I need you to design a small battle quadcopter: four guarded rotors, an infrared gun, and lights so players can see which way it points. The customer is an importer who supplies the big toy chains under several brand names, 100,000 craft a year. Children fly it indoors against each other and crash it all the time. He counts every returned toy against us at the yearly contract talks, so a bump into a wall mustn't reach the propellers, and a parent must be able to change a propeller at home. The battery has to come off by hand, without tools.

It has to hover, and also race just above the floor like a car with its body level. His box tray allows 140 mm long, 105 mm wide and 45 mm high. Keep it under 50 g and get 0.11 hours of flight from a charge, a bit over six and a half minutes. Hits must count from every side in hover, from at least 1 m away. It should survive a 10 N knock on any rotor guard, from ahead or along the rotor's axis, a hand leaning on top with 20 N, and 30 N on the fitted battery, whichever way a child pulls or pushes it.

It must work with his 2.4 GHz handset and with his other craft, which shoot infrared coded at 38 kHz. He also supplies the charging lead: 4.2 V at 0.4 A, with a 2.5 x 0.7 mm barrel plug 9 to 10.5 mm long. We're a plastic toy maker. Our moulds open in one direction with at most one slide on each side, and final assembly is by hand with screwdrivers and soldering irons.

The designer's answer:

**What the brief comes down to**

At 45 g each rotor carries 11 g in hover. The hard cases are a 10 N knock on a guard, which is over twenty times the craft's weight, and 30 N on the battery. The floor mode and the box height shape the layout.

**Decisions on layout**

1. **All four rotor axes lean 22° toward the nose.** Upright rotors would have to pitch the whole body to drive forward. At the 140 mm length limit, 22° puts one end 140 x sin 22° = 52 mm above the other, which is no use just above a floor. With leaning rotors the body stays level and the thrust pushes forward at tan 22° = 0.40 g. The price is that the craft hovers nose up. The gun lies square to the rotor axes, so it points level in hover but 22° down in floor running.

2. **Rings 42.5 mm across, at 48.5 mm track and 85 mm wheelbase.** Bigger rotors would need less power. Two rings that fill the 105 mm width would be about 51 mm each, and would leave some 42 mm between the pairs in a 140 mm craft. The battery with its stop, slide and latch takes all of that. The smaller rings also leave about 12 mm between the ducts of a pair, for the leads, gun and hit sensor.

3. **The battery hangs in the middle, slightly aft.** The thrust line leans, so at an estimated centre of mass 18.2 mm up it passes (24.7 - 18.2) x tan 22° = 2.6 mm behind the middle. The pack's own middle is 4.5 mm behind.

**Decisions on lift and endurance**

4. **Direct-drive coreless motors, 6 x 15 mm.** Hover needs about 0.56 mN m a rotor against 0.6 rated. Full throttle takes 0.9, which is the motor's peak, for about 17 g at 40,000 rpm. Four rotors then give 68 g. Level running needs 45 / cos 22° = 49 g, which takes all of the rated torque. The motor's own bushes carry the propeller.

5. **One 430 mAh lithium cell,** which suits the 4.2 V lead. It holds 0.43 x 3.7 = 1.59 Wh. At an estimated 14 W that is 0.114 h. Four motors at 1.8 A and the lights at 0.24 A draw about 7.5 A; the 25C cell can give 10.7 A.

6. **Nylon propellers pressed on the shaft.** The bore is 0.02 to 0.08 mm tight and grips over only 1.6 mm, so that a thumb can press it on, with about 30 N by estimate. Blades at the middle of the hub's height would stand about 2 mm above the rings and leave fingers unguarded from above. They sit 2.5 mm lower, about 0.3 mm inside the rings and 1 mm above the struts.

**Decisions on surviving children**

7. **One ABS moulding for ducts, motor cups, feet and side walls.** Separate ducts would put joints where the knocks arrive. The mould opens along the rotor axes. Opened upright, a motor cup 16.2 mm tall would be undercut by 16.2 x tan 22° = 6.5 mm. The ring screws' holes need one slide on each side.

8. **Side walls up to 1.5 mm thick tie the front ducts to the rear ones.** They run on under the ducts as keels, with bulkheads and cross ribs between them.

9. **A formed PVC skin.** The canopy is 0.4 mm sheet and the clear ring covers 0.3 mm. Fifteen LEDs under each cover, pink in front and blue behind, show the heading.

**Decisions on the battery's grip**

10. **Four hooks and a 4 mm slide.** A battery on a loose lead would put a child's pull on the solder joints. Here a central pull of 30 N shares out as 7.5 N a hook, under 20 MPa at the toe's root. The front hooks stand 16 mm apart and the rear ones 13.4 mm, so a pack turned end for end can't enter.

11. **A square catch, 0.8 mm deep, drops behind the pack.** It sits on a sprung tongue, and about 2 N upward on its tab lifts it.

12. **Two forked bronze contacts** press on gold lands with about 1 N a finger. No plug has to be joined to fit the battery.

**Decisions on being hit**

13. **One receiver above a clear light pipe.** Receivers on four sides would need up to twelve leads where this needs three. A cone in the pipe's lower end turns shots from all round up to the receiver. If it ended higher than the bottoms of the rear motor cups, each cup would shade about 2 x asin(3.8 / 24.9) = 18° in level hover. So the feet lift the craft 3.2 mm more than the cups need, and the whole cone hangs below the cups. The end stands 1 mm above the floor.

**Electronics and leads**

The flight board, 25 x 32 mm, lies flat above the pack with controller, radio, gyro, barometer and motor switches. The slide switch feeds only the logic. Current feedback stops all four motors if one jams. A protector in the pack stops charging above 45 °C.

Twenty-one leads are soldered to the board: eight from motors, eight from lights, two from the gun and three from the receiver. Motor leads leave through a slot in the cup and run in a channel under the arm, held by a clip. The 30 mm aerial stands free under the canopy.

**Making, at 100,000 a year**

- Frame, nose block, battery holder, pack shell and lid: moulded ABS, with draft along each mould's opening.
- Propellers: moulded PA6, two hands. Hit lens: moulded PC from a polished cavity.
- Canopy and covers: vacuum formed, then trimmed.
- Contacts: stamped and bent phosphor bronze, gilt over nickel.
- Boards: FR4, four layers for the flight board. Foams and cell guard: die cut.
- Bought: motors, light strips, infrared diode and receiver, barometer, switch, cell, charging socket, thermistor, 1.4 mm screws.
- Battery pack: filled and ultrasonically welded by a battery assembler, in our shell and lid, and bought in closed.

**Assembly and service**

1. Press the motors into their cups and lay their leads in the arms. Wrap the light strips round the ducts.
2. Glue the diode into the nose block and drop the block in. Glue in the lens and then the receiver.
3. Screw on the holder, then the finished flight board; solder the leads.
4. Fit the ring covers with one side screw each, then the canopy with seven screws.
5. Press on the propellers, clockwise and anticlockwise on opposite diagonals.
6. Take a pack, which comes in welded, lift it in 4 mm aft and push it forward until it clicks.

Propellers come off without opening anything. For a motor, pull its propeller, take off the canopy, unsolder the leads and push the can out with a pin through the hole in the cup's floor.

**Check against the brief**

- Size: met, 126 x 93 x 41.6 mm over the ring screws' heads.
- Mass: met by estimate as drawn, 45 g. The larger cell that the flight time needs adds at least 9.2 x (547 / 430 - 1) = 2.5 g, before any reserve or the stronger motors, so the 50 g limit has to be checked again with both.
- Flight, 0.11 h: missed by estimate. Hover gives 0.114 h by estimate, but only if the cell is emptied, and level running draws more: 14 / (cos 22°)^1.5 = 15.7 W, or 0.101 h. At the 50 g limit it would draw 15.7 x (50 / 45)^1.5 = 18.4 W, and 0.11 h would take 18.4 x 0.11 / 3.7 = 0.547 Ah. The pack must grow deeper for a cell above that, and the motors need more torque for its weight; both have to be sized.
- Hover and level floor running: to be tested with stronger motors. Full throttle's 68 g covers the 50 / cos 22° = 54 g at the mass limit, but that takes 0.56 x 54 / 45 = 0.67 mN m a rotor against 0.6 rated, and hover takes 0.62.
- Walls kept off the propellers: met, as long as the ducts keep their shape, in hover and in level running, where the closest, ahead, is about 4.7 mm. The blade tips run only about 1.4 mm inside the ducts, so how far a duct gives under 10 N has to be worked out, and its wall thickened if they touch; a steep dive into a wall can still touch the hubs, which stand 4.2 mm above the rings, and is to be tested. A fingertip can still reach the blades from above and below, so a toy safety laboratory must pass them at full throttle before release.
- Propeller change: to be tested, for pressing on and prising off.
- Battery by hand: met by calculation, about 2 N on the catch.
- Hits from every side: met for level shots in level hover by calculation. Below the ring tops the pipe ends at 22.5 mm, its cone is 1.5 mm high and the cups end at 20.6 mm, so the cone clears them by 22.5 - 1.5 - 20.6 = 0.4 mm. If the stronger motors are longer, the pipe and feet must grow with the cups, within the 45 - 41.6 = 3.4 mm of height left. A cup or a foot can still shade a shot from more than about 4° above. In hover the pipe's end is the lowest point of the craft, 1.9 mm below the cups, and lands first; its glue and polish must pass a drop test. The 1 m range is to be tested; I expect 1.3 m or more.
- 10 N on a guard: to be tested. Along the axis I expect about 30 MPa against 40 for ABS, and 4 to 6 mm of bending.
- 20 N on the canopy: to be tested.
- 30 N on the battery: the hooks hold a central pull by calculation; an off-centre pull, a push either way and the rest of the path are to be tested. For the weld, the shell's mould must add a melting ridge 0.3 mm high and 0.5 mm wide along the middle of the rim; the model shows the rims as they lie after welding, without it.
- Handset and 38 kHz code: to be tested. The receiver is a 38 kHz type.
- Charging plug: met, the socket is made for 2.5 x 0.7 mm and is 10.8 mm deep, against a plug of 10.5 at most.
- Mould limits: met, the frame uses one slide a side.
- Assembly with screwdrivers and irons: met by buying the pack in welded, since the weld needs an ultrasonic press. Its price is to be asked.
- Indoor use only: there are no seals.

The model that follows doesn't have the larger cell, its deeper pack or the stronger motors yet. I'd hold its release for these and the melting ridge, for a new weight sum under 50 g and for the sum of how far a duct gives under 10 N, but not for the choice of welder.

design.py (build123d, millimetres) builds the pieces and their assembly, and ends with product, the parts list, where each made piece names the folder of its shop programs. Its other words: bodies: what moves as one, the first standing still; joins: how the copies of a body hold; joints: a tree, each at 0 in the pose drawn; after: joints that move first; holds_by: the pair that keeps a setting, or hand, or load; stops: copies that meet at the end of a range; cables: drawn only; order: each copy with the way it comes from, and how far; show: about six seconds of the product at work; bends: pressed aside as the other moves; limbs: a latch, tab or flap that bends as part of its piece; yearly: how many are made in a year; spec: the ratings, loads, sizes and flows of such a product; drives: what moves each axis; balances: it walks, flies, swims or balances; tolerances: datums, sizes and fits that matter, by piece. Part 1 of 2:

FILE: design.py
"""Ducted infrared battle quadcopter. The nose points to -y; the four rotor axes lean toward it."""
import functools
import math
from bisect import bisect

from build123d import *


# Rotor pattern. A duct's sizes count from the middle of its ring's top face: x outward, y aft, z up the rotor axis.
TRACK, WHEELBASE, RING_HEIGHT, LEAN = 48.5, 85, 24.7, 22  # the ring height lets the hit lens look under the motor cups
FRONT, REAR, LEFT, RIGHT = -1, 1, 1, -1
ROTORS = {
    "front left": (FRONT, LEFT, "A", 102),
    "front right": (FRONT, RIGHT, "B", 68),
    "rear right": (REAR, RIGHT, "A", 26),
    "rear left": (REAR, LEFT, "B", 98),
}

# Mouldings and screws
FRAME_WALL, WALL, DRAFT, ROUND_DRAFT, PLAY, LEAD_IN = 1, 1.2, 0.8, 1.5, 0.1, 0.3
ROOT_R = 0.4
SCREW_D, SCREW_HEAD_D, SCREW_HEAD_H = 1.4, 2.7, 1.1
SCREW_L, RING_SCREW_L, HOLDER_SCREW_L = 4, 3, 5
PILOT_D, PILOT_DEPTH, CLEAR_D, BOSS_D, RELIEF_D = 1.1, 4.6, 1.7, 3, 1.3

# Ducts, struts, cups and feet
BORE_R, DUCT_R, DUCT_DEPTH, LEDGE_R = 17, 18.1, 8, 19.7
SPOKE_ANGLE, SPOKE_T, STRUT_TOP, STEP_R, STEP_TOP = 60, 1.2, -4.6, 12.6, -3.9
GUSSET = [(-DUCT_DEPTH, 7), (-9.2, 5.8), (-12, 5.1), (-20, 4.3)]  # depth, reach
ARM_W, CHANNEL_W, CHANNEL_TOP, CHANNEL_END = 2.9, 1.1, -5.5, 20.6
CLIP_R, CLIP_L, CLIP_H, CLIP_OUT, CLIP_WINDOW, CLIP_GAP = 8.9, 6, 2.6, 2.3, 3.4, 0.8
CUP_R, CUP_TOP, CUP_BOTTOM = 4, -4.4, -20.6
CUP_LEDGE, CUP_GRIP, CUP_RIBS, CUP_RIB_W, CUP_RIB_GRIP, PUSH_OUT_D = 0.4, 0.1, 3, 0.4, 0.2, 1.8
FOOT_ARC, FOOT_TIP_ARC, FOOT_RIBS, FOOT_CLEAR, FOOT_DEPTH = (232, 288), (240, 284), (242, 273), 0.8, 22
RING_SCREW_Z = -3.9
RING_PAD_W, RING_PAD_TOP = 3, -2.6

# Ring covers and light strips
COVER_R, COVER_LIP_R, COVER_DEPTH, COVER_CORNER, COVER_T, COVER_DRAFT = 21.25, 17.2, 6.6, 2.2, 0.3, 3
NOTCH_R, NOTCH_CHORD, NOTCH_ANGLE = 19.3, {FRONT: 15, REAR: 16}, {FRONT: 180, REAR: 209}  # where the frame passes the cover
NOTCH_PLAY = 0.3
STRIP_TOP, STRIP_W, STRIP_T, STRIP_ARC, STRIP_TURN = -0.4, 2.1, 0.2, 320, 5
STRIP_PAD, STRIP_LEAD_TURN = 3, 8  # degrees from the strip's end to its solder pads, and to where its leads turn into the spine
LED_COUNT, LED_PITCH, LED_L, LED_W, LED_H = 15, 21.5, 2, 1.6, 0.8

# Motors and propellers
CAN_D, CAN_L, CAN_TOP, CAN_NOSE_D, SHAFT_D, SHAFT_OUT, CAP_DEPTH = 6, 15, -2.5, 2.2, 0.8, 4.5, 0.4
HUB_D, HUB_TOP, HUB_SHOULDER, HUB_WAIST, HUB_BOTTOM, HUB_FOOT_D = 7, 4.2, 2.4, -1.8, -2, 6.4
HUB_WALL, HUB_BOSS_D, HUB_BOSS_BOTTOM, HUB_BORE, HUB_DIMPLE_D = 0.7, 2.4, -1.5, 0.75, 1.5
HUB_GRIP, HUB_GUIDE, HUB_BORE_TOLERANCE = 1.6, 0.82, 0.03  # the bore grips over its last 1.6 only, so that a thumb presses it on with about 30 N
BLADES, BLADE_T, BLADE_CAMBER = 3, 0.6, 0.06
BLADE_SKIN = [(-1, 0), (-1, 0.8), (-0.8, 1), (-0.3, 1.1), (0.3, 1.1), (0.8, 1), (1, 0.8), (1, 0)]  # place along the chord, share of the thickness
BLADE = [  # radius; leading edge: ahead of the radius, height; trailing edge: behind it, height
    (2.6, 1.7, -0.1, 1.1, -1.6),
    (4.5, 2.5, -0.6, 1.5, -2.7),
    (7, 3.4, -0.5, 1.7, -2.7),
    (9.5, 3.9, -0.5, 1.8, -2.7),
    (12.5, 3.1, -0.8, 1.9, -2.6),
    (15.5, 2.1, -1.2, 1.9, -2.4),
]

# Canopy
CANOPY_T, CANOPY_DRAFT, CANOPY_BASE, CREASE_R, RIM_R = 0.4, 4, 6.2, 0.7, 2
DECK_TOP = 0.45
LAP_R, BUTT_R, TRIM_CORNER = 18.5, 21.5, 1.1  # the canopy laps the covers
HULL = [  # y, height of the crest; (x, z) of dish floor, cockpit rim, cockpit foot, spine edge, spine foot, shoulder, ledge root and ledge; x of the hem
    (-51, 16, (0.6, 16), (1.3, 16), (2, 16), (2.8, 15.7), (3.4, 13), (3.7, 11), (3.9, 9.5), (4.1, 8), 4.6),
    (-49, 22.6, (0.7, 22.6), (1.5, 22.6), (2.3, 22.5), (3.4, 22.2), (4.1, 17.5), (4.4, 14), (4.6, 12), (4.8, 10), 5.3),
    (-47, 24.5, (0.8, 24.5), (1.6, 24.5), (2.5, 24.4), (3.6, 24.1), (4.4, 19), (4.7, 15), (4.9, 13), (5.1, 11), 5.7),
    (-42, 26.7, (1, 26.7), (2, 26.6), (2.9, 26.5), (4, 26.2), (4.9, 21), (5.2, 17), (5.4, 14), (5.6, 12), 6.2),
    (-35, 29.2, (1.1, 29.2), (2.2, 29.1), (3.3, 28.9), (4.5, 28.4), (5.4, 23.5), (5.7, 20), (6, 17), (6.3, 14), 7.1),
    (-32, 30.2, (1.1, 30.2), (2.3, 30.1), (3.5, 29.8), (4.8, 29.3), (5.8, 25), (7, 23.5), (7.6, 21), (8.2, 18), 9.4),
    (-29.5, 32.6, (1.2, 32.6), (2.6, 32.4), (4, 30.3), (5.6, 29.7), (6.9, 28), (9.8, 26.7), (10.8, 24.8), (11.6, 23), 13),
    (-26.5, 33.4, (1.3, 33.4), (3, 33.2), (4.9, 30.6), (6.8, 30), (8.1, 27.9), (11.6, 26.4), (12.6, 24.8), (13.4, 23.4), 14.9),
    (-23, 31.8, (1.6, 31.9), (3.4, 33.8), (5.8, 30.6), (8, 30), (9.4, 27.8), (12.8, 26.4), (13.8, 24.4), (14.7, 23), 16.2),
    (-18, 31.5, (2.5, 31.7), (4.2, 34.6), (7.1, 30.6), (9.4, 30), (10.9, 27.8), (14.4, 26.4), (15.5, 23.8), (16.6, 22.4), 18),
    (-12, 31.8, (3.3, 32.1), (5.2, 35.5), (8.5, 30.5), (10.8, 29.9), (12.3, 27.8), (17.6, 26.4), (18.8, 23.2), (20.2, 22.2), 21.6),
    (-8.5, 32.8, (2.9, 33.1), (4.9, 36.1), (9.3, 30.4), (11.4, 29.7), (12.8, 27.5), (19.5, 26.2), (20.4, 23.2), (21.7, 22.3), 22.9),
    (-4.5, 38.4, (2.1, 38), (4.5, 36.4), (8.9, 30.3), (11.2, 29.5), (12.7, 27.2), (19.8, 26), (20.7, 23), (22, 22.2), 23.2),
    (2, 36.2, (1.9, 35.9), (3.9, 34.8), (7.2, 29.8), (10, 28.8), (11.6, 26.2), (19.2, 25.2), (20.5, 22.1), (22, 21.2), 23.1),
    (10, 32.4, (1.5, 32.3), (3, 31.9), (4.7, 28.7), (7.8, 27.5), (9.5, 24.7), (16.8, 24), (19.4, 19.8), (21.3, 18.6), 22.5),
    (13.5, 30.2, (1.2, 30.2), (2.5, 29.9), (3.8, 28), (6.7, 26.8), (8.5, 24.1), (15.3, 23.3), (18.6, 18.8), (20.7, 17.4), 22),
    (16, 27.6, (1.1, 27.6), (2.2, 27.5), (3.4, 27.3), (6.1, 26.4), (7.9, 23.6), (14.2, 22.8), (17.9, 18), (20.3, 16.6), 21.7),
    (20, 26.4, (1, 26.4), (2, 26.3), (3, 26.2), (5.3, 25.5), (7, 22.9), (12.6, 21.9), (16.8, 17.2), (19.4, 15.6), 21),
    (25, 25, (0.9, 25), (1.8, 25), (2.7, 24.9), (4.5, 24.5), (6.1, 22), (10.6, 20.8), (14.5, 16), (17.5, 13.5), 20),
    (30, 23.9, (0.8, 23.9), (1.6, 23.9), (2.4, 23.8), (3.8, 23.6), (5.2, 21.2), (7.6, 19.9), (9.6, 16), (11, 13), 13),
    (38, 23, (0.7, 23), (1.4, 23), (2.1, 22.9), (3.1, 22.7), (4.1, 21), (5.1, 18.5), (5.7, 15), (6.2, 13), 7.5),
    (42, 22.6, (0.5, 22.6), (1, 22.6), (1.5, 22.5), (2.1, 22.3), (2.8, 20.5), (3.4, 18), (3.9, 15), (4.3, 13), 5.3),
    (46, 19.5, (0.5, 19.5), (1, 19.5), (1.5, 19.4), (2, 19.1), (2.6, 17.5), (3.1, 15.5), (3.5, 13), (3.8, 11), 4.8),
]
HULL_STEP, HULL_Z = 1.2, 3.2  # the heights in HULL count from HULL_Z
DECKS = {FRONT: (10.6, -15.9, 14.6, 4, 45), REAR: (17.2, -21, 4.2, 4, 35)}  # half width, front and rear edge, slope of the front and rear face
DECK_CORNER, CHEEK_DEPTH, TAIL_END = 0.9, 7, 49.2
HEM = [(-26, 27.7), (-11, 13.2), (3, 9.6), (9, 9.6), (27, 15.2), (TAIL_END, 19.2)]  # y, z: two arcs, a flat, an arc and a straight
CANOPY_SCREWS = [  # end, x from the middle, y and seat height in that end's rings
    (FRONT, 7.4, -13.4, DECK_TOP), (FRONT, -7.4, -13.4, DECK_TOP), (FRONT, 7.1, 11.9, DECK_TOP), (FRONT, -7.1, 11.9, DECK_TOP),
    (REAR, 13.6, -18.8, 4.4), (REAR, -13.6, -18.8, 4.4), (REAR, 0, 0, 1.8),
]
SEAT_R, SEAT_DRAFT, POCKET_SINK = 1.9, 5, {FRONT: 0.6, REAR: 0.1}

# Nose block and gun, in the front rings' frame
NOSE_W, NOSE_BACK, NOSE_EAR_W, NOSE_TOP = 6.6, -8.2, 9, -0.05
NOSE_FRONT = [(0.4, -15.6), (-2.5, -16.5), (-6, -16.9), (-9, -16.4), (-11.4, -15)]  # z, y of its rounded front
NOSE_CREASE, NOSE_BROW, NOSE_BOTTOM = -11.8, 8, -11
NOSE_COLLAR_D, NOSE_COLLAR_END = 5, -17.3  # thick enough to fill
ARCH_W, ARCH_YS, ARCH_R = 11.4, (-16.9, -20), 6
NOSE_SLOT_W, NOSE_SLOT_END, NOSE_SLOT_CORNER = NOSE_W + 4 * PLAY, -8.6, 2.6
GUN_Z, GUN_SEAT, GUN_D, GUN_FLANGE_D, GUN_FLANGE_T, GUN_L, GUN_LEGS = -5.9, -14.2, 3, 3.8, 1, 5.2, 3

# Hit lens and receiver, in the rear rings' frame
LENS_Y, LENS_D, LENS_END, LENS_CONE, LENS_COLLAR = -5.5, 4.4, -22.5, 48, 2.5
LENS_HEAD_D, LENS_HEAD_TOP = 6, -4.4
EYE_W, EYE_L, EYE_T, EYE_DOME_D, EYE_CROWN, EYE_LEGS, LEG_PITCH = 5.8, 7, 2.8, 4, 2.4, 2, 2.54

# Spines and side walls
SPINES = {FRONT: (-16.2, 18.5), REAR: (-17, 5)}  # from, to
SPINE_W, SPINE_RIB_H = 24, 3
CHIN_W, CHIN_TOP, CHIN_BOTTOM = 15, -2.2, -11.2
SIDE_X, SIDE_T, SIDE_TOP = 12, 1.5, 21.8
SIDE_ROOT, SIDE_ROOT_TOP, SIDE_HORN, SIDE_NOTCH_R = 12.7, -2.8, (14.2, 15.9, 19.9), 2  # where a side wall runs into a duct, under its cover
RIB_T, KEEL_ROOT, KEEL_TURN, KEEL_L = 1.2, 13.6, 33, 13  # keels carry each side wall on under its duct
KEEL_DEPTH, BULKHEAD_Y = {FRONT: 8.5, REAR: 6}, {FRONT: 13.6, REAR: -14.6}
CROSS_RIBS = {FRONT: ((-3, -2), (BULKHEAD_Y[FRONT], -3)), REAR: ((1.6, -0.8), (BULKHEAD_Y[REAR], -3.6))}  # y and top of the ribs that tie the ducts
ROOT_BLEND = [(SIDE_X, 13.6), (15, 14.9), (20, 16.9), (19.8, 17.5), (SIDE_X, 16)]  # x, y of the blend between a side wall and its duct
ROOT_WEB = [(SIDE_X, 14), (17.4, 17), (17.4, 18.3), (SIDE_X, SIDE_HORN[2])]  # and of the web between the wall and the duct's ledge
SIDE_HEM = [(-20, 13.2), (-6, 10.2), (20, 9.6)]  # y, z
PARTING_KNEE, PARTING_REACH = (-16, 17.2), 20.6

# Battery pack, as it hangs in the craft
PACK_L, PACK_W, PACK_H, PACK_FRONT, PACK_BOTTOM = 35, 22, 18, -13, 6.2
PACK_TOP, PACK_CORNER, PACK_BEVEL, PACK_CHAMFER, PACK_TRAVEL = 21.6, 2, 4.5, 1.2, 4
PANEL_YS, PANEL_WS, PANEL_DEPTH = (-7.6, 1.4), (10, 13), 0.15
GRIP_RIBS, GRIP_PITCH, GRIP_T, GRIP_W = 4, 1.8, 0.8, 7
SEAM_NOTCH_L, SEAM_NOTCH_H = 2.6, 0.8
PACK_WALL, LID_T, LID_EDGE_R, REST_X, REST_T, REST_L = 1.1, 1, 0.2, 6, 1.2, 2.4
HOOK_PAIRS = [(8, -3.2), (6.7, 14.4)]  # x, y; the pairs differ in width, so that a pack turned end for end can't enter
HOOK_W, HOOK_STEM, HOOK_TOE, HOOK_RAMP_L, HOOK_RAMP = 2.6, 1.6, 3.4, 2.1, 12
TAB_YS, TAB_L, TAB_T, TAB_DROP = (0.6, 12.6), 4, 1.4, 1.4
CELL_T, CELL_W, CELL_L, CELL_Y = 8.5, 19, 28, 6.2
PACK_BOARD_W, PACK_BOARD_L, PACK_BOARD_Y, PACK_BOARD_CORNER, BOARD_T = 16, 30, 5.3, 1, 0.8
PACK_PEGS, PEG_D = [(-5.5, -7), (6.2, 16.3)], 1.3
PAD_W, PAD_L, PAD_T, PAD_AT, FOAM_CORNER = 12, 7, 5, (0, 6.4), 1
GUARD_W, GUARD_L, GUARD_T, GUARD_Y = 14, 26, 0.2, 7.6
NTC_AT, NTC_W, NTC_L, NTC_T, NTC_WIRE_D, NTC_PADS = (-5.6, -6.7), 1.8, 2, 0.5, 0.3, [(-6.6, -4.8), (-5.2, -4.8)]
JACK_W, JACK_L, JACK_H, JACK_NOSE_D, JACK_NOSE_L = 5, 10, 4, 3.4, 1.4  # sunk in a notch of the board
JACK_BORE, JACK_DEPTH, JACK_PIN_D = 2.6, 10.8, 0.65  # for a 2.5 x 0.7 DC barrel plug, 9 to 10.5 long
JACK_LEGS, JACK_LEG_W, JACK_LEG_T, JACK_LEG_OUT = [(1, -1.2), (-1, -1.2), (1, 2.8), (-1, 2.8)], 1.2, 0.2, 2  # side, y
WINDOW_YS, WINDOW_BAR, LID_WINDOW_YS = (-1.2, 9), 1, (-2, 9.7)  # for the power contacts

# Battery holder and flight board
HOLDER_W, HOLDER_YS, HOLDER_TAPER, HOLDER_RIB_H = 24.8, (-19.8, 23), 4, 2
STRINGERS = [(5.6, 1.4, 17.5), (10.4, 1.8, 24)]  # x, height, length: beside the windows and outside the hooks' slots
HOLDER_SCREW_X, HOLDER_SCREW_YS, EAR_W, EAR_T, POST_D = 13.8, (-7.5, 10), 4.6, 1.6, 3.6
STOP_W, STOP_H, TONGUE_W, TONGUE_T, TONGUE_GAP, TONGUE_ROOT = 14, 3, 6, 1.2, 1, 10.8
CATCH_L, CATCH_H, CATCH_FLAT, CATCH_LIFT = 2, 0.8, 0.8, 4.6  # a square catch behind the pack
RELEASE_T, RELEASE_END = 1.4, 6.8  # the tab that lifts it hangs down to the belly
BOARD_W, BOARD_YS, BOARD_Z, BOARD_CORNER = 25, (-21, 11), 25.6, 2
BOARD_SCREWS, BOARD_PEGS = [(10.4, -11), (-10.4, 6)], [(-10.4, -11), (10.4, 6)]
SWITCH_AT, SWITCH_L, SWITCH_W, SWITCH_H, SWITCH_TRAVEL, SWITCH_PITCH = (0, -16.3), 8.5, 3.7, 3.5, 2, 2.5
LEVER_L, LEVER_W, LEVER_OUT = 2, 1.5, 10
EYE_PADS = [(x, -13) for x in (0.8, -0.8, -2.4)]
BARO_AT, BARO_L, BARO_W, BARO_H, FOAM_W, FOAM_T = (-7.4, -0.4), 2.5, 2, 0.95, 4, 4
CONTACT_X, CONTACT_Y, CONTACT_W, CONTACT_T, CONTACT_R, CONTACT_SLIT = 2.6, -0.5, 3.8, 0.3, 0.6, 0.6
CONTACT_TAIL, CONTACT_TAIL_W, CONTACT_FOOT, CONTACT_FOOT_W, CONTACT_FORK = 1.3, 0.8, 2.2, 1.4, 1.2  # two tails and a foot set it on the board
CONTACT_REACH, CONTACT_SLOPE, CONTACT_PRELOAD = 7.5, 22, 0.75  # each of its two fingers presses with 1 N
CONTACT_STOP, CONTACT_STOP_LEAN = 1.2, 15  # the fingers' ends meet the board before they yield
BOARD_SCREW_HOLE, PEG_HOLE, SWITCH_HOLE, CONTACT_HOLE = 1.6, 1.5, 0.9, 1
WIRE_D, WIRE_PITCH, WIRE_HOLE, WIRE_ROWS = 0.5, 2, 0.7, {FRONT: -19.5, REAR: 9.5}
CELL_WIRE_D, CELL_WIRE_X, CELL_WIRE_Y = 0.8, 2, -7.6
AERIAL = [(11, -0.5, 28.5), (5, -6, 31.7), (1, -25.5, 33.2)]  # 30 long, a quarter wave; its far end is free

SIN, COS = math.sin(math.radians(LEAN)), math.cos(math.radians(LEAN))
AXIS = Vector(0, -SIN, COS)
LEANING = Rot(LEAN, 0, 0)
LOW = (Align.CENTER, Align.CENTER, Align.MIN)
HIGH = (Align.CENTER, Align.CENTER, Align.MAX)
SHAFT_TOP = CAN_TOP + SHAFT_OUT
HOLDER_TOP = SIDE_TOP + WALL
PACK_BACK, PACK_MIDDLE = PACK_FRONT + PACK_L, PACK_FRONT + PACK_L / 2
PACK_FLOOR, PACK_BOARD_TOP = PACK_BOTTOM + PACK_WALL, PACK_TOP - LID_T
BOARD_TOP = BOARD_Z + BOARD_T
JACK_Z = PACK_SEAM = PACK_BOARD_TOP - JACK_H / 2
JACK_Y = PACK_BACK - PLAY - JACK_NOSE_L - JACK_L / 2
JACK_NOTCH_W, JACK_NOTCH_END = JACK_W + 6 * PLAY, JACK_Y - JACK_L / 2 - 2 * PLAY
WINDOW_W = 2 * CONTACT_X + CONTACT_W + 6 * PLAY
RELEASE_Y = PACK_BACK + PACK_TRAVEL + 4 * PLAY


def slope(degrees):
    return math.tan(math.radians(degrees))


def ring(end, side=0):
    """The top face of a ring in the craft; side 0 is the middle between the pair."""
    return Plane((side * TRACK / 2, end * WHEELBASE / 2, RING_HEIGHT), (1, 0, 0), AXIS)


def outward(end, side):
    """The place of a ring with its x axis pointing away from the spine."""
    return ring(end, side).location * Rot(0, 0, 90 - 90 * side)


def drafted(rows):
    """A ruled block through level rectangles (z, x0, x1, y0, y1)."""
    return Solid.make_loft([Wire.make_polygon([(x0, y0, z), (x1, y0, z), (x1, y1, z), (x0, y1, z)]) for z, x0, x1, y0, y1 in rows], ruled=True)


def rib(x0, x1, y0, y1, root, tip, draft=DRAFT):
    """A block that narrows by the draft from its root to its tip."""
    lean = abs(tip - root) * slope(draft)
    return drafted([(root, x0, x1, y0, y1), (tip, x0 + lean, x1 - lean, y0 + lean, y1 - lean)])


def post(d, root, tip, at=(0, 0), draft=ROUND_DRAFT):
    """A round boss or core pin, d across at its tip."""
    return Solid.make_cone(d / 2 + abs(tip - root) * slope(draft), d / 2, abs(tip - root), Plane((*at, root), z_dir=(0, 0, tip - root)))


def pilot(top, depth, at=(0, 0), d=PILOT_D, draft=ROUND_DRAFT):
    """A cored hole with its lead-in, d across at half its depth."""
    lean = depth / 2 * slope(draft)
    with BuildPart() as hole:
        with BuildSketch(Plane.XZ):
            Polygon((0, top), (0, top - depth), (d / 2 - lean, top - depth), (d / 2 + lean, top - LEAD_IN), (d / 2 + lean + LEAD_IN / 2, top), align=None)
        revolve(axis=Axis.Z)
    return hole.part.moved(Location(at))


def across(points, half):
    """A side outline (y, z) drawn out to each side."""
    return Solid.extrude(Face(Wire.make_polygon([(-half, y, z) for y, z in points])), (2 * half, 0, 0))


# ---------------------------------------------------------------- frame: its z is the rotor axis, along which the mould opens

LEVEL = Rot(-LEAN, 0, 0)


def leaned(y, z):
    """A place of the side view in the frame's coordinates."""
    return y * COS + z * SIN, z * COS - y * SIN


def in_ring(end, y, z):
    """A place of one end's rings in the frame's coordinates."""
    middle = leaned(end * WHEELBASE / 2, RING_HEIGHT)
    return middle[0] + y, middle[1] + z


def pair(end, side=0):
    return Pos(side * TRACK / 2, *in_ring(end, 0, 0))


def in_ducts(feature):
    """A feature of a left duct in all four."""
    return [pair(end, side) * (feature if side == LEFT else feature.mirror(Plane.YZ)) for end in (FRONT, REAR) for side in (LEFT, RIGHT)]


PARTING = [in_ring(FRONT, -40, -DUCT_DEPTH), in_ring(FRONT, PARTING_REACH, -DUCT_DEPTH), leaned(*PARTING_KNEE), in_ring(REAR, -PARTING_REACH, -DUCT_DEPTH), in_ring(REAR, 40, -DUCT_DEPTH)]
RING_PAD_R = COVER_R - COVER_T - (COVER_DEPTH + RING_SCREW_Z) * slope(COVER_DRAFT)
RING_SCREW_SEAT = RING_PAD_R + COVER_T + SCREW_HEAD_D / 2 * slope(COVER_DRAFT)
HOLDER_SEATS = [(x, y) for y in HOLDER_SCREW_YS for x in (HOLDER_SCREW_X, -HOLDER_SCREW_X)]


def under_parting(half=60, depth=-40, beyond=1):
    """All that lies on the core's side of the mould's parting."""
    (front, high), (rear, low) = PARTING[0], PARTING[-1]
    return across([(front - beyond, high), *PARTING[1:-1], (rear + beyond, low), (rear + beyond, depth), (front - beyond, depth)], half)


def duct_bore():
    return post(2 * BORE_R - DUCT_DEPTH * slope(ROUND_DRAFT), 1, -DUCT_DEPTH)


def cup_room():
    """The motor's seat: a taper with straight crush ribs, the ledge that sets its height, room for the leads and a hole to push a worn motor out."""
    seat, ledge = (CAN_D - CUP_GRIP) / 2, CAN_TOP - CAN_L
    mouth = seat + (CUP_TOP - ledge) * slope(DRAFT)
    with BuildPart() as room:
        with BuildSketch(Plane.XZ):
            Polygon((0, CUP_TOP), (0, CUP_BOTTOM), (PUSH_OUT_D / 2, CUP_BOTTOM), (PUSH_OUT_D / 2 + PLAY / 2, CUP_BOTTOM + FRAME_WALL), (seat - CUP_LEDGE - 0.1, CUP_BOTTOM + FRAME_WALL), (seat - CUP_LEDGE, ledge), (seat, ledge),
                    (mouth, CUP_TOP - LEAD_IN), (mouth + LEAD_IN / 2, CUP_TOP), align=None)
        revolve(axis=Axis.Z)
        crest = (CAN_D - CUP_RIB_GRIP) / 2
        for k in range(CUP_RIBS):
            with BuildSketch(Plane.XZ.rotated((0, 0, 360 * k / CUP_RIBS))):
                Polygon((crest, ledge), (CUP_R, ledge), (CUP_R, CUP_TOP), (crest, CUP_TOP - 6 * LEAD_IN), align=None)
            extrude(amount=CUP_RIB_W / 2, both=True, mode=Mode.SUBTRACT)
    return room.part


def lead_way():
    """The slot up the cup's side and the channel along the arm, through the duct's wall into the spine."""
    half = CHANNEL_W / 2
    flare = (CHANNEL_TOP - CUP_BOTTOM + 1) * slope(DRAFT)
    blade = drafted([(CUP_BOTTOM - 1, -CHANNEL_END - flare, -CAN_D / 2 + 1 + flare, -half - flare, half + flare), (CHANNEL_TOP, -CHANNEL_END, -CAN_D / 2 + 1, -half, half)])
    return blade - clip_window() - clip_toe()


def clip_window():
    """The window in an arm, through which the mould forms the toe of the clip."""
    return rib(-CLIP_R - CLIP_WINDOW / 2, -CLIP_R + CLIP_WINDOW / 2, FRAME_WALL - CLIP_OUT, CHANNEL_W / 2 + 2 * PLAY, STRUT_TOP + 1, -DUCT_DEPTH - CLIP_GAP)


def clip_toe():
    """It reaches under the arm's channel; the leads are slipped in over it from behind."""
    top, half = -DUCT_DEPTH - CLIP_GAP, CLIP_WINDOW / 2 - 2 * PLAY
    return rib(-CLIP_R - half, -CLIP_R + half, FRAME_WALL / 2 - CLIP_OUT, CHANNEL_W / 2, top, top - WALL)


def apron(arc, z, lean):
    with BuildSketch(Plane.XY.offset(z)) as section:
        with BuildLine():
            inner = CenterArc((0, 0), BORE_R + lean, arc[0], arc[1] - arc[0])
            outer = CenterArc((0, 0), DUCT_R + 0.2 - lean, arc[0], arc[1] - arc[0])
            Line(inner @ 0, outer @ 0)
            Line(inner @ 1, outer @ 1)
        make_face()
    return section.sketch


@functools.cache
def duct():
    """A left duct with its struts, motor cup and foot."""
    base, floor = -DUCT_DEPTH, Plane((0, -RING_HEIGHT * SIN, -RING_HEIGHT * COS), z_dir=(0, SIN, COS))
    with BuildPart() as foot:
        loft([apron(FOOT_ARC, base, 0), apron(FOOT_TIP_ARC, -FOOT_DEPTH, (FOOT_DEPTH - DUCT_DEPTH) * slope(DRAFT))], ruled=True)
        split(bisect_by=floor.offset(FOOT_CLEAR))
        for angle in FOOT_RIBS:
            add(drafted([(base, BORE_R + 0.2, LEDGE_R - 0.3, -0.6, 0.6), (-FOOT_DEPTH, BORE_R + 0.35, DUCT_R + 0.5, -0.45, 0.45)]).rotate(Axis.Z, angle))
        split(bisect_by=floor)
    with BuildPart() as part:
        add(post(2 * DUCT_R - 0.15, base, -COVER_T))
        add(post(2 * LEDGE_R, base, base + FRAME_WALL))
        add(rib(BORE_R, COVER_R + 1, -RING_PAD_W / 2, RING_PAD_W / 2, base, RING_PAD_TOP) & cover_body(COVER_T + 0.02, DUCT_DEPTH + 1))
        add(duct_bore(), mode=Mode.SUBTRACT)
        add(post(2 * CUP_R - 0.1, base, CUP_TOP))
        add(Solid.make_cone(CUP_R - 0.05 + (CUP_TOP - base) * slope(ROUND_DRAFT), CUP_R - 0.2, base - CUP_BOTTOM, Plane((0, 0, base), z_dir=(0, 0, -1))))
        fillet(part.edges().group_by(Axis.Z)[0], FRAME_WALL)
        for angle in (SPOKE_ANGLE, -SPOKE_ANGLE):
            spoke = rib(CAN_D / 2, BORE_R + 0.5, -SPOKE_T / 2, SPOKE_T / 2, base, STEP_TOP, 1.5) - rib(0, STEP_R, -2, 2, STEP_TOP + 1, STRUT_TOP)
            gusset = drafted([(z, CAN_D / 2, reach, -(t := SPOKE_T / 2 + (z - base) * slope(DRAFT)), t) for z, reach in GUSSET])
            add([spoke.rotate(Axis.Z, angle), gusset.rotate(Axis.Z, angle)])
        add(rib(-BORE_R - 0.5, -CAN_D / 2, -ARM_W / 2, ARM_W / 2, base, STRUT_TOP))
        add(drafted([(z, -reach, -CAN_D / 2, -(t := ARM_W / 2 + (z - base) * slope(DRAFT)), t) for z, reach in GUSSET[:-1]]))
        for tip in (STRUT_TOP, base - CLIP_H):  # the back of the clip bridges its window
            add(rib(-CLIP_R - CLIP_L / 2, -CLIP_R + CLIP_L / 2, -CLIP_OUT, FRAME_WALL + PLAY / 2 - CLIP_OUT, base, tip))
        add(foot.part)
        add([cup_room(), clip_window()], mode=Mode.SUBTRACT)
        add(clip_toe())
    return part.part


def side_wall():
    """The left wall of the battery bay, which ties the front duct to the rear one; it is thickest on the parting."""
    reach, half = 16, SIDE_T / 2
    thin = half - reach * slope(DRAFT)
    sections = [Wire.make_polygon([(SIDE_X + x, y, z + up) for x, up in ((half, 0), (thin, reach), (-thin, reach), (-half, 0), (-thin, -reach), (thin, -reach))]) for y, z in PARTING]
    base, floor = -DUCT_DEPTH, FRAME_WALL - DUCT_DEPTH
    root = lambda end: [(-end * (SIDE_ROOT + 0.15), base - KEEL_DEPTH[end]), (-end * SIDE_ROOT, base), (-end * (SIDE_ROOT + 0.1), SIDE_ROOT_TOP)]
    notches = {FRONT: (SIDE_HORN[1], floor + PLAY), REAR: (-SIDE_HORN[1] + 0.6, SIDE_ROOT_TOP)}
    head = [*root(FRONT), (SIDE_HORN[0], SIDE_ROOT_TOP), notches[FRONT], (SIDE_HORN[2], floor + PLAY)]
    tail = [(-19.5, 1), notches[REAR], *root(REAR)[::-1]]
    with BuildPart() as wall:
        with BuildSketch(Plane.YZ) as outline:
            Polygon(*(in_ring(FRONT, *p) for p in head), leaned(-16.5, SIDE_TOP), leaned(19, SIDE_TOP), *(in_ring(REAR, *p) for p in tail), *(leaned(*p) for p in SIDE_HEM[::-1]), align=None)
            for corner in (*(in_ring(end, *notches[end]) for end in notches), leaned(-16.5, SIDE_TOP)):
                fillet(outline.vertices().sort_by_distance(corner)[0], SIDE_NOTCH_R)
        extrude(amount=2 * SIDE_X)
        add(Solid.make_loft(sections, ruled=True), mode=Mode.INTERSECT)
    return wall.part


def keel(end):
    """The rib that leads the left wall on along the rim of its duct, and runs out under the spine."""
    half, lean = RIB_T / 2, KEEL_DEPTH[end] * slope(DRAFT)
    wedge = drafted([(-DUCT_DEPTH, 0, KEEL_L, -half, half), (-DUCT_DEPTH - KEEL_DEPTH[end] + PLAY, lean, KEEL_L / 4, lean - half, half - lean)])
    return pair(end) * Pos(SIDE_X, -end * KEEL_ROOT) * Rot(0, 0, end * (90 + KEEL_TURN)) * wedge


def root_blends(end):
    """They fill the corner outside the left wall, where it meets the duct and its ledge."""
    blends = []
    for corners, top in ((ROOT_BLEND, SIDE_ROOT_TOP - PLAY), (ROOT_WEB, FRAME_WALL - DUCT_DEPTH)):
        face = Face(Wire.make_polygon([(x, -end * y, -DUCT_DEPTH) for x, y in corners[::-end]]))
        blends.append(pair(end) * Solid.extrude_taper(face, (0, 0, top + DUCT_DEPTH), DRAFT))
    return blends


def frame_bosses():
    """(x, y, top) of each screw boss: the canopy's, then the holder's."""
    canopy = [(x, *in_ring(end, y, seat - CANOPY_T)) for end, x, y, seat in CANOPY_SCREWS]
    return canopy, [(x, *leaned(y, SIDE_TOP)) for x, y in HOLDER_SEATS]


def frame_pins():
    """What the mould's pins leave open: from above, from below and from each side."""
    canopy, holder = frame_bosses()
    above = [pilot(top, PILOT_DEPTH, (x, y)) for x, y, top in canopy] + [pilot(top + 0.4, PILOT_DEPTH, (x, y)) for x, y, top in holder]
    below = [post(RELIEF_D, top - 14, top - PILOT_DEPTH, (x, y), DRAFT) for x, y, top in canopy] + [post(RELIEF_D, top - 14, top + 0.4 - PILOT_DEPTH, (x, y), DRAFT) for x, y, top in holder]
    below += in_ducts(lead_way())
    sideways = [pair(end, side) * Pos(0, 0, RING_SCREW_Z) * Rot(0, 90 * side, 0) * post(PILOT_D - 0.1, COVER_R, BORE_R + 0.6) for end in (FRONT, REAR) for side in (LEFT, RIGHT)]
    return above, below, sideways


def spine(end):
    """The floor between a pair of ducts; a bulkhead through it ties the side walls, and a rib the ducts. The front one holds the nose block, the rear one the hit lens."""
    base, floor = -DUCT_DEPTH, FRAME_WALL - DUCT_DEPTH
    with BuildPart() as part:
        add(rib(-SPINE_W / 2, SPINE_W / 2, *SPINES[end], base, floor))
        add(rib(-SIDE_X, SIDE_X, BULKHEAD_Y[end] - RIB_T / 2, BULKHEAD_Y[end] + RIB_T / 2, base, base - KEEL_DEPTH[end] + 2 * PLAY))
        for y, top in CROSS_RIBS[end]:
            add(rib(-SIDE_X, SIDE_X, y - RIB_T / 2, y + RIB_T / 2, base, top))
        if end == FRONT:
            guide, front, slot = NOSE_EAR_W / 2 + PLAY + FRAME_WALL + 0.1, SPINES[FRONT][0], NOSE_W / 2 + 2 * PLAY
            add(rib(-guide, guide, NOSE_BACK - WALL - FRAME_WALL - 2 * PLAY, NOSE_BACK + FRAME_WALL + 2 * PLAY, base, floor + SPINE_RIB_H))
            add(rib(-CHIN_W / 2, CHIN_W / 2, front, front + RIB_T, base, CHIN_TOP))  # the face behind the canopy's cheeks, and the chin under it
            add(drafted([(base, -CHIN_W / 2, CHIN_W / 2, front, front + RIB_T), (CHIN_BOTTOM, -slot - FRAME_WALL, slot + FRAME_WALL, front + PLAY / 2, front + RIB_T - PLAY / 2)]))
            add(rib(-NOSE_EAR_W / 2 - 2 * PLAY, NOSE_EAR_W / 2 + 2 * PLAY, NOSE_BACK - WALL - 1.5 * PLAY, NOSE_BACK + 1.5 * PLAY, floor + SPINE_RIB_H + 1, floor), mode=Mode.SUBTRACT)
            add([rib(-slot - lean, slot + lean, front - 1, NOSE_BACK + PLAY + lean, root, base) for root in (0, CHIN_BOTTOM - 1) for lean in [abs(root - base) * slope(DRAFT) - PLAY / 2]], mode=Mode.SUBTRACT)
            add(rib(-NOSE_W / 2 + WALL, NOSE_W / 2 - WALL, NOSE_BACK - 1, NOSE_BACK + 3, floor + SPINE_RIB_H + 1, floor), mode=Mode.SUBTRACT)
        else:
            add(post(LENS_D + 2 * WALL, base, base - LENS_COLLAR, (0, LENS_Y)))
            add(lens_bore(), mode=Mode.SUBTRACT)
        with Locations((TRACK / 2, 0, base), (-TRACK / 2, 0, base)):
            Cylinder(BORE_R + 0.5, 2 * DUCT_DEPTH, mode=Mode.SUBTRACT)
    return part.part


def lens_bore():
    return pilot(FRAME_WALL - DUCT_DEPTH, FRAME_WALL + LENS_COLLAR, (0, LENS_Y), LENS_D + PLAY, DRAFT)


@functools.cache
def frame_solid():
    """The frame before its holes."""
    canopy, holder = frame_bosses()
    with BuildPart() as bosses:
        for x, y, top in holder:
            add(post(BOSS_D + 0.2, top - 14, top + 1, (x, y)))
        split(bisect_by=Plane(LEVEL * Pos(0, 0, SIDE_TOP)), keep=Keep.BOTTOM)
        add(under_parting(), mode=Mode.SUBTRACT)
    with BuildPart() as frame:
        for end in (FRONT, REAR):
            add(pair(end) * spine(end))
            add(pair(end, LEFT) * duct())
            add(pair(end, RIGHT) * duct().mirror(Plane.YZ))
        for left in (side_wall(), keel(FRONT), keel(REAR), *root_blends(FRONT), *root_blends(REAR)):
            add([left, left.mirror(Plane.YZ)])
        for (end, *_), (x, y, top) in zip(CANOPY_SCREWS, canopy):
            add(post(BOSS_D, in_ring(end, 0, -DUCT_DEPTH)[1], top, (x, y)))
        add(bosses.part)
    return frame.part


def make_frame():
    with BuildPart() as frame:
        add(frame_solid())
        for pins in frame_pins():
            add(pins, mode=Mode.SUBTRACT)
    return frame.part


# ---------------------------------------------------------------- canopy


def hull_lines(y):
    """The hull's lines at y, on curves through the rows that never overshoot them."""
    rows = [(r[0], 0, r[1], *(v for point in r[2:-1] for v in point), r[-1], CANOPY_BASE - HULL_Z) for r in HULL]
    k = min(max(bisect([r[0] for r in rows], y) - 1, 0), len(rows) - 2)
    rate = lambda i: [(b - a) / (rows[i + 1][0] - rows[i][0]) for a, b in zip(rows[i], rows[i + 1])]
    lean = lambda i: [2 * p * q / (p + q) if p * q > 0 else 0 for p, q in zip(rate(max(i - 1, 0)), rate(min(i, len(rows) - 2)))]
    h = rows[k + 1][0] - rows[k][0]
    t = (y - rows[k][0]) / h
    v = [(1 + 2 * t) * (1 - t) ** 2 * a + t * (1 - t) ** 2 * h * p + t * t * (3 - 2 * t) * b + t * t * (t - 1) * h * q for a, b, p, q in zip(rows[k], rows[k + 1], lean(k), lean(k + 1))]
    return [Vector(x, y, z + HULL_Z) for x, z in zip(v[1::2], v[2::2])]


def hull_poles(y):
    """The poles of the section at y, from hem to hem, with every crease rounded."""
    lines, half = hull_lines(y), []
    blend = lambda k, length: (r := RIM_R if k == 2 else CREASE_R) / math.hypot(length, 2.2 * r if k == 2 else 3 * r)
    for k, (a, b) in enumerate(zip(lines, lines[1:])):
        half += [a + (b - a) * blend(k, (b - a).length), b - (b - a) * blend(k + 1, (b - a).length), b]
    return [Vector(-p.X, y, p.Z) for p in half[::-1]] + [lines[0]] + half


def hull(wall):
    """Nose, cockpit, shoulders, skirts and tail as one loft; with a wall, the room inside it."""
    stations, sections = [HULL[0][0]], []
    while stations[-1] < HULL[-1][0] - HULL_STEP:
        stations.append(stations[-1] + min(HULL_STEP, HULL_STEP / 3 + (stations[-1] - stations[0]) / 15))
    for y in stations:
        poles, fore, aft = hull_poles(y), hull_poles(y - 0.2), hull_poles(y + 0.2)
        last, moved = len(poles) - 1, []
        for j, p in enumerate(poles):
            normal = (poles[min(j + 1, last)] - poles[max(j - 1, 0)]).cross(aft[j] - fore[j]).normalized()
            square = y in (stations[0], stations[-1]) or j in (0, last)
            moved.append(p - Vector(normal.X, 0 if square else normal.Y, 2 if j in (0, last) else normal.Z) * wall)
        curve = Edge.make_bspline(moved, [0, 0, 0, *range(last - 1), *[last - 2] * 3], 3)
        sections.append(Wire([curve, Edge.make_line(moved[-1], moved[0])]))
    return Solid.make_loft(sections)


def deck(end, wall):
    """The flat between a pair of rings, with the cheeks at the nose and the slope at the tail."""
    half, front, rear, front_slope, rear_slope = DECKS[end]
    top, bottom = ring(end).offset(DECK_TOP - wall), CANOPY_BASE + 0.5 - 5 * wall
    fore = top.from_local_coords((0, front + wall * slope((90 - LEAN - front_slope) / 2), 0))
    aft = top.from_local_coords((0, rear - wall * slope((90 + LEAN - rear_slope) / 2), 0))
    wide = lambda z: half - wall - (z - fore.Z) * slope(CANOPY_DRAFT)
    with BuildPart() as part:
        add(across([(fore.Y, fore.Z), (fore.Y - (fore.Z - bottom) * slope(front_slope), bottom), (aft.Y + (aft.Z - bottom) * slope(rear_slope), bottom), (aft.Y, aft.Z)], half + 5))
        add(drafted([(z, -wide(z), wide(z), -80, 80) for z in (0, 40)]), mode=Mode.INTERSECT)
        fillet(part.edges().filter_by(lambda e: e.center().Z > bottom + 0.1), DECK_CORNER - wall)
    return part.part


def screw_pocket(seat, wall):
    """The dent that lets a screw down to its seat; its rear leans back to give the tool its draft."""
    radius, height = SEAT_R - 0.3 + wall, 8
    fore, aft = height * slope(SEAT_DRAFT), height * slope(LEAN + SEAT_DRAFT)
    rims = [Wire.make_circle(radius, Plane((0, 0, -wall))), Wire.make_circle(radius + (fore + aft) / 2, Plane((0, (aft - fore) / 2, height - wall)))]
    return seat * Solid.make_loft(rims, ruled=True)


@functools.cache
def canopy_body(wall):
    """The canopy as a solid; with a wall, its inside, which is the forming tool."""
    with BuildPart() as part:
        add(hull(wall))
        for end, x, y, seat in CANOPY_SCREWS[2:]:
            add(screw_pocket(ring(end).location * Pos(x, y, seat - POCKET_SINK[end]), wall), mode=Mode.SUBTRACT)
        for end, x, y, seat in CANOPY_SCREWS[4:]:
            add(ring(end).location * post(2 * (SEAT_R + 0.3 - wall), -1 - wall, seat - wall, (x, y), SEAT_DRAFT))
        add(deck(FRONT, wall))
        add(deck(REAR, wall))
    return part.part


def ring_opening(end):
    """What is trimmed from the canopy round a left ring: it laps the cover over the notch and butts against it elsewhere."""
    with BuildSketch() as opening:
        Circle(BUTT_R)
        with Locations(Rot(0, 0, NOTCH_ANGLE[end]) * Pos(NOTCH_CHORD[end], 0)):
            Rectangle(BUTT_R, 2 * BUTT_R, align=(Align.MIN, Align.CENTER), mode=Mode.SUBTRACT)
        Circle(LAP_R)
        fillet(opening.vertices().filter_by(lambda v: abs(math.hypot(v.X, v.Y) - BUTT_R) < 0.01 and v.X < 0), TRIM_CORNER)
    return opening.sketch


def nose_opening():
    """The slot for the nose block, which widens into an arch down the cheeks."""
    (start, foot), half = ARCH_YS, NOSE_SLOT_W / 2
    with BuildSketch() as opening:
        with BuildLine():
            Polyline((ARCH_W / 2, foot), (ARCH_W / 2, foot - 10), (-ARCH_W / 2, foot - 10), (-ARCH_W / 2, foot))
            RadiusArc((-ARCH_W / 2, foot), (-half, start), ARCH_R)
            Line((-half, start), (half, start))
            RadiusArc((half, start), (ARCH_W / 2, foot), ARCH_R)
        make_face()
        with Locations((0, NOSE_SLOT_END)):
            RectangleRounded(NOSE_SLOT_W, 20, NOSE_SLOT_CORNER, align=(Align.CENTER, Align.MAX))
    return opening.sketch


def hem_line():
    """The canopy's lower edge in the side view (y, z), from the cheeks past the skirt to the tail."""
    cheek = lambda y: tuple(ring(FRONT).from_local_coords((0, y, -CHEEK_DEPTH)))[1:]
    with BuildLine() as hem:
        Polyline(cheek(-24), cheek(-13), HEM[0])
        bow = TangentArc(HEM[2], HEM[1], tangent=(-1, 0))
        TangentArc(HEM[1], HEM[0], tangent=bow % 1)
        Line(HEM[2], HEM[3])
        TangentArc(HEM[3], HEM[4], tangent=(1, 0))
        Line(HEM[4], HEM[5])
    return hem.wire()


def make_canopy():
    with BuildSketch(Plane.YZ) as below_hem:
        with BuildLine():
            add(hem_line())
            Polyline(tuple(hem_line().vertices().sort_by(Axis.X)[0]), (-70, 0), (70, 0), (70, 40), (TAIL_END, 40), HEM[-1])
        make_face()
    with BuildPart() as canopy:
        add(canopy_body(0))
        add(canopy_body(CANOPY_T), mode=Mode.SUBTRACT)
        for end in (FRONT, REAR):
            opening = ring(end, LEFT).location * ring_opening(end)
            extrude(opening, 35, both=True, mode=Mode.SUBTRACT)
            extrude(opening.mirror(Plane.YZ), 35, both=True, mode=Mode.SUBTRACT)
        extrude(ring(FRONT).location * nose_opening(), 30, both=True, mode=Mode.SUBTRACT)
        extrude(below_hem.sketch, 30, both=True, mode=Mode.SUBTRACT)
        with Locations(*[ring(end).location * Pos(x, y, seat) for end, x, y, seat in CANOPY_SCREWS]):
            Cylinder(CLEAR_D / 2, 2, mode=Mode.SUBTRACT)
    return canopy.part

# ---------------------------------------------------------------- ring covers and lights


def cover_body(wall, depth=COVER_DEPTH):
    """A ring cover as a solid; with a wall, its inside."""
    rim = lambda z: COVER_R - wall - (COVER_DEPTH + z) * slope(COVER_DRAFT)
    with BuildPart() as part:
        with BuildSketch(Plane.XZ) as section:
            Polygon((0, -wall), (0, -depth), (rim(-depth), -depth), (rim(-wall), -wall), align=None)
            fillet(section.vertices().group_by(Axis.Y)[-1].sort_by(Axis.X)[-1], COVER_CORNER - wall)
        revolve(axis=Axis.Z)
    return part.part


def ring_cover(end, side):
    with BuildPart() as cover:
        add(cover_body(0))
        add(cover_body(COVER_T, COVER_DEPTH + 1), mode=Mode.SUBTRACT)
        Cylinder(COVER_LIP_R, 2, mode=Mode.SUBTRACT)
        with BuildSketch(Plane.XY.rotated((0, 0, side * NOTCH_ANGLE[end]))) as notch:
            with Locations((NOTCH_CHORD[end] - NOTCH_PLAY, 0)):
                Rectangle(COVER_R, 2 * COVER_R, align=(Align.MIN, Align.CENTER))
            Circle(NOTCH_R, mode=Mode.SUBTRACT)
            fillet(notch.vertices().filter_by(lambda v: math.hypot(v.X, v.Y) < COVER_R), TRIM_CORNER)
        extrude(amount=COVER_DEPTH + 1, both=True, mode=Mode.SUBTRACT)
        with Locations(Location((COVER_R, 0, RING_SCREW_Z), (0, 90, 0))):
            Cylinder(CLEAR_D / 2, 3, mode=Mode.SUBTRACT)
    return cover.part


def make_front_ring_cover():
    return ring_cover(FRONT, LEFT)


def make_left_rear_ring_cover():
    return ring_cover(REAR, LEFT)


def make_right_rear_ring_cover():
    return ring_cover(REAR, RIGHT)


STRIP_R = DUCT_R - 0.03


def make_light_strip():
    with BuildPart() as strip:
        with BuildSketch(Plane.XZ.rotated((0, 0, -STRIP_ARC / 2))):
            with Locations((STRIP_R, STRIP_TOP)):
                Rectangle(STRIP_T, STRIP_W, align=(Align.MIN, Align.MAX))
        revolve(axis=Axis.Z, revolution_arc=STRIP_ARC)
    return strip.part


def make_chip_led():
    with BuildPart() as led:
        with Locations((STRIP_R + STRIP_T + LED_H / 2, 0, STRIP_TOP - STRIP_W / 2)):
            Box(LED_H, LED_L, LED_W)
        fillet(led.edges().filter_by(Axis.Z).group_by(Axis.X)[-1], LED_H / 3)
    return led.part


# ---------------------------------------------------------------- rotors


def blade_line(row, sense, t):
    """The point of a blade's mean line at t, from -1 (trailing edge) to 1 (leading edge); sense 1 turns anticlockwise."""
    r, ahead, high, behind, low = row
    share = (t + 1) / 2
    return Vector(r, sense * (share * (ahead + behind) - behind), low + share * (high - low) + BLADE_CAMBER * (ahead + behind) * (1 - t * t))


def blade(sense):
    sections = []
    for row in BLADE:
        half = BLADE_T / 2 * math.hypot(1, (row[2] - row[4]) / (row[1] + row[3]))
        skin = lambda up: [blade_line(row, sense, t) + Vector(0, 0, up * half * full) for t, full in BLADE_SKIN]
        sections.append(Wire([Edge.make_bspline(skin(up)[::up], [0, 0, 0, *range(len(BLADE_SKIN) - 2), *[len(BLADE_SKIN) - 3] * 3], 3) for up in (1, -1)]))
    return Solid.make_loft(sections)


def hub_room():
    """The hollow under the hub's dome, round the boss that grips the shaft; the bore's floor stops the hub clear of the can."""
    ceiling, inside = HUB_TOP - HUB_WALL - 0.9, HUB_FOOT_D / 2 - HUB_WALL
    with BuildPart() as room:
        with BuildSketch(Plane.XZ):
            Polygon((0, HUB_BOTTOM), (inside + 0.2, HUB_BOTTOM), (inside + 0.1, ceiling - 0.4), (inside - 0.4, ceiling), (HUB_BOSS_D / 2 + 0.1, ceiling), (HUB_BOSS_D / 2, HUB_BOSS_BOTTOM),
                    (HUB_GUIDE / 2 + LEAD_IN, HUB_BOSS_BOTTOM), (HUB_GUIDE / 2, HUB_BOSS_BOTTOM + LEAD_IN), (HUB_GUIDE / 2, SHAFT_TOP - HUB_GRIP - PLAY),
                    (HUB_BORE / 2, SHAFT_TOP - HUB_GRIP), (HUB_BORE / 2, SHAFT_TOP), (0, SHAFT_TOP), align=None)
        revolve(axis=Axis.Z)
    return room.part


def propeller_solid(sense):
    with BuildPart() as part:
        with BuildSketch(Plane.XZ):
            with BuildLine():
                dimple = [(HUB_DIMPLE_D / 2, HUB_TOP), (HUB_BORE / 2, HUB_TOP - 0.6), (HUB_BORE / 2 - 0.05, SHAFT_TOP + HUB_WALL), (0, SHAFT_TOP + HUB_WALL)]
                side = Polyline(*dimple, (0, HUB_BOTTOM), (HUB_FOOT_D / 2, HUB_BOTTOM), (HUB_D / 2, HUB_WAIST), (HUB_D / 2, HUB_SHOULDER))
                Spline(side @ 1, side @ 0, tangents=[(0, 1), (-1, 0)])
            make_face()
        revolve(axis=Axis.Z)
        for k in range(BLADES):
            add(blade(sense).rotate(Axis.Z, 360 * k / BLADES))
    return part.part


def propeller(sense):
    with BuildPart() as part:
        add(propeller_solid(sense))
        add(hub_room(), mode=Mode.SUBTRACT)
    return part.part


def make_propeller_a():
    return propeller(-1)


def make_propeller_b():
    return propeller(1)


def make_motor_can():
    with BuildPart() as can:
        Cylinder(CAN_D / 2, CAN_L, align=HIGH)
        fillet(can.edges().group_by(Axis.Z)[-1], 0.4)  # a drawn can, rolled over its plastic cap at the rear
        chamfer(can.edges().group_by(Axis.Z)[0], 0.1)
        Cylinder(CAN_NOSE_D / 2, 0.5, align=LOW)
        with Locations((0, 0, -CAN_L)):
            Cylinder(CAN_D / 2 - 0.5, 2 * CAP_DEPTH, mode=Mode.SUBTRACT)
        with Locations((0, 0, 0.5)):
            Cylinder(SHAFT_D / 2 + 0.03, CAN_L - 1.5, align=HIGH, mode=Mode.SUBTRACT)  # its two sintered bushes
    return can.part


def make_motor_shaft():
    with BuildPart() as shaft:
        with Locations((0, 0, SHAFT_OUT)):
            Cylinder(SHAFT_D / 2, SHAFT_OUT + CAN_L - 3, align=HIGH)
        chamfer(shaft.edges().group_by(Axis.Z)[-1], 0.1)
    return shaft.part


# ---------------------------------------------------------------- nose


def nose_solid(wall):
    """The nose block, or with a wall the room inside it; it opens aft."""
    back, brow = NOSE_BACK + wall, NOSE_CREASE - 6
    sections = []
    for z, y in NOSE_FRONT:
        half, front = NOSE_W / 2 - wall, y + wall
        r = half - PLAY
        flank = [(r, front + r, z), (half, back, z), (-half, back, z), (-r, front + r, z)]
        sections.append(Wire([*Wire.make_polygon(flank, close=False).edges(), Edge.make_three_point_arc(flank[-1], (0, front, z), flank[0])]))
    top, bottom = NOSE_TOP - wall, NOSE_BOTTOM + wall
    side = [(back + 1, top), (NOSE_CREASE, top - PLAY), (brow, top - PLAY - (NOSE_CREASE - brow) * slope(NOSE_BROW)), (brow, bottom + 2 * PLAY), (back + 1, bottom)]
    return Solid.make_loft(sections) & across(side, NOSE_W)


def gun_seat():
    return Pos(0, 0, GUN_Z) * Rot(-90, 0, 0)


def nose_room():
    """The hollow, less the wall that seats the diode (T-1 lamp, 3 mm), and its bore."""
    with BuildPart() as room:
        add(nose_solid(WALL))
        add(gun_seat() * post(NOSE_COLLAR_D, NOSE_COLLAR_END, GUN_SEAT), mode=Mode.SUBTRACT)
        add(gun_seat() * pilot(GUN_SEAT, GUN_SEAT - NOSE_COLLAR_END, d=GUN_D + PLAY, draft=0))
    return room.part


def make_nose_block():
    with BuildPart() as block:
        add(nose_solid(0))
        add(gun_seat() * post(NOSE_COLLAR_D, GUN_SEAT - PLAY, NOSE_COLLAR_END))
        with Locations((0, NOSE_BACK - WALL / 2, NOSE_TOP + 0.05)):
            Box(NOSE_EAR_W, WALL, NOSE_TOP + 0.05 + DUCT_DEPTH - FRAME_WALL, align=HIGH)  # ears, between the frame's floor and the canopy
        add(nose_room(), mode=Mode.SUBTRACT)
    return block.part


def make_gun_diode():
    with BuildPart() as diode:
        Cylinder(GUN_D / 2, GUN_L, align=LOW)
        fillet(diode.edges().group_by(Axis.Z)[-1], GUN_D / 2 - 0.05)
        Cylinder(GUN_FLANGE_D / 2, GUN_FLANGE_T, align=LOW)
        with GridLocations(LEG_PITCH, 0, 2, 1):
            Box(0.5, 0.5, GUN_LEGS, align=HIGH)
    return diode.part


def make_screw(length=SCREW_L):
    with BuildPart() as screw:
        with BuildSketch(Plane.XZ) as section:
            Polygon((0, SCREW_HEAD_H), (0, -length), (0.15, -length), (SCREW_D / 2, 0.8 * SCREW_D - length), (SCREW_D / 2, 0), (SCREW_HEAD_D / 2, 0), (SCREW_HEAD_D / 2, SCREW_HEAD_H), align=None)
            fillet(section.vertices().group_by(Axis.Y)[-1].sort_by(Axis.X)[-1], 0.55)
        revolve(axis=Axis.Z)
        for angle in (0, 90):
            add(drafted([(0.3, -0.3, 0.3, -0.17, 0.17), (SCREW_HEAD_H + 0.1, -0.85, 0.85, -0.17, 0.17)]).rotate(Axis.Z, angle), mode=Mode.SUBTRACT)
    return screw.part


# ---------------------------------------------------------------- battery pack


def case_loft(wall, z):
    """The pack's drafted outline from the seam to z."""
    with BuildPart() as part:
        for level in (PACK_SEAM, z):
            inset = wall + abs(level - PACK_SEAM) * slope(DRAFT)
            with BuildSketch(Plane.XY.offset(level)), Locations((0, PACK_MIDDLE)):
                RectangleRounded(PACK_W - 2 * inset, PACK_L - 2 * inset, PACK_CORNER - inset)
        loft(ruled=True)
    return part.part


def shell_body(wall):
    floor = PACK_BOTTOM + wall
    with BuildPart() as part:
        add(case_loft(wall, floor))
        split(bisect_by=Plane((0, PACK_FRONT + PACK_BEVEL, PACK_BOTTOM), z_dir=(0, 1, 1)).offset(wall))
        for side in (LEFT, RIGHT):
            split(bisect_by=Plane((side * (PACK_W / 2 - PACK_CHAMFER), 0, PACK_BOTTOM), z_dir=(-side, 0, 1)).offset(wall))
        split(bisect_by=Plane((0, PACK_BACK - PACK_CHAMFER, PACK_BOTTOM), z_dir=(0, -1, 1)).offset(wall))
    return part.part


def jack_port():
    return Solid.make_cylinder(JACK_NOSE_D / 2 + PLAY, 2 * PACK_WALL, Plane((0, PACK_BACK - 1.5 * PACK_WALL, JACK_Z), z_dir=(0, 1, 0)))


def seam_notches():
    """Notches in the shell's rim, which the lid's tabs close from inside."""
    half = PACK_W / 2
    return [rib(x - PACK_WALL, x + PACK_WALL, y - SEAM_NOTCH_L / 2, y + SEAM_NOTCH_L / 2, PACK_SEAM, PACK_SEAM - SEAM_NOTCH_H, 5) for y in TAB_YS for x in (half - PACK_WALL / 2, PACK_WALL / 2 - half)]


def make_pack_shell():
    with BuildPart() as shell:
        add(shell_body(0))
        with BuildSketch(Plane.XY.offset(PACK_BOTTOM)):  # the thumb's panel, with its grip ribs
            Polygon(*[(side * PANEL_WS[k] / 2, PANEL_YS[k]) for side, k in ((LEFT, 0), (LEFT, 1), (RIGHT, 1), (RIGHT, 0))], align=None)
            with Locations((0, sum(PANEL_YS) / 2)), GridLocations(0, GRIP_PITCH, 1, GRIP_RIBS):
                SlotOverall(GRIP_W, GRIP_T, mode=Mode.SUBTRACT)
        extrude(amount=PANEL_DEPTH, mode=Mode.SUBTRACT)
        add(shell_body(PACK_WALL), mode=Mode.SUBTRACT)
        for x in (REST_X, -REST_X):  # rests ahead of the cell bear the board against the power contacts
            half, back = REST_T / 2, CELL_Y - CELL_L / 2 - 3 * PLAY
            lean = (PACK_SEAM - PACK_BOTTOM) * slope(DRAFT)
            add(rib(x - half - lean, x + half + lean, PACK_FRONT, back, PACK_BOTTOM, PACK_SEAM) & shell_body(PACK_WALL / 2))
            add(rib(x - half, x + half, back - lean - REST_L, back - lean, PACK_SEAM, PACK_BOARD_TOP - BOARD_T - PLAY))
        add([jack_port(), *seam_notches()], mode=Mode.SUBTRACT)
    return shell.part


HOOKS = [(side * x, y) for x, y in HOOK_PAIRS for side in (LEFT, RIGHT)]
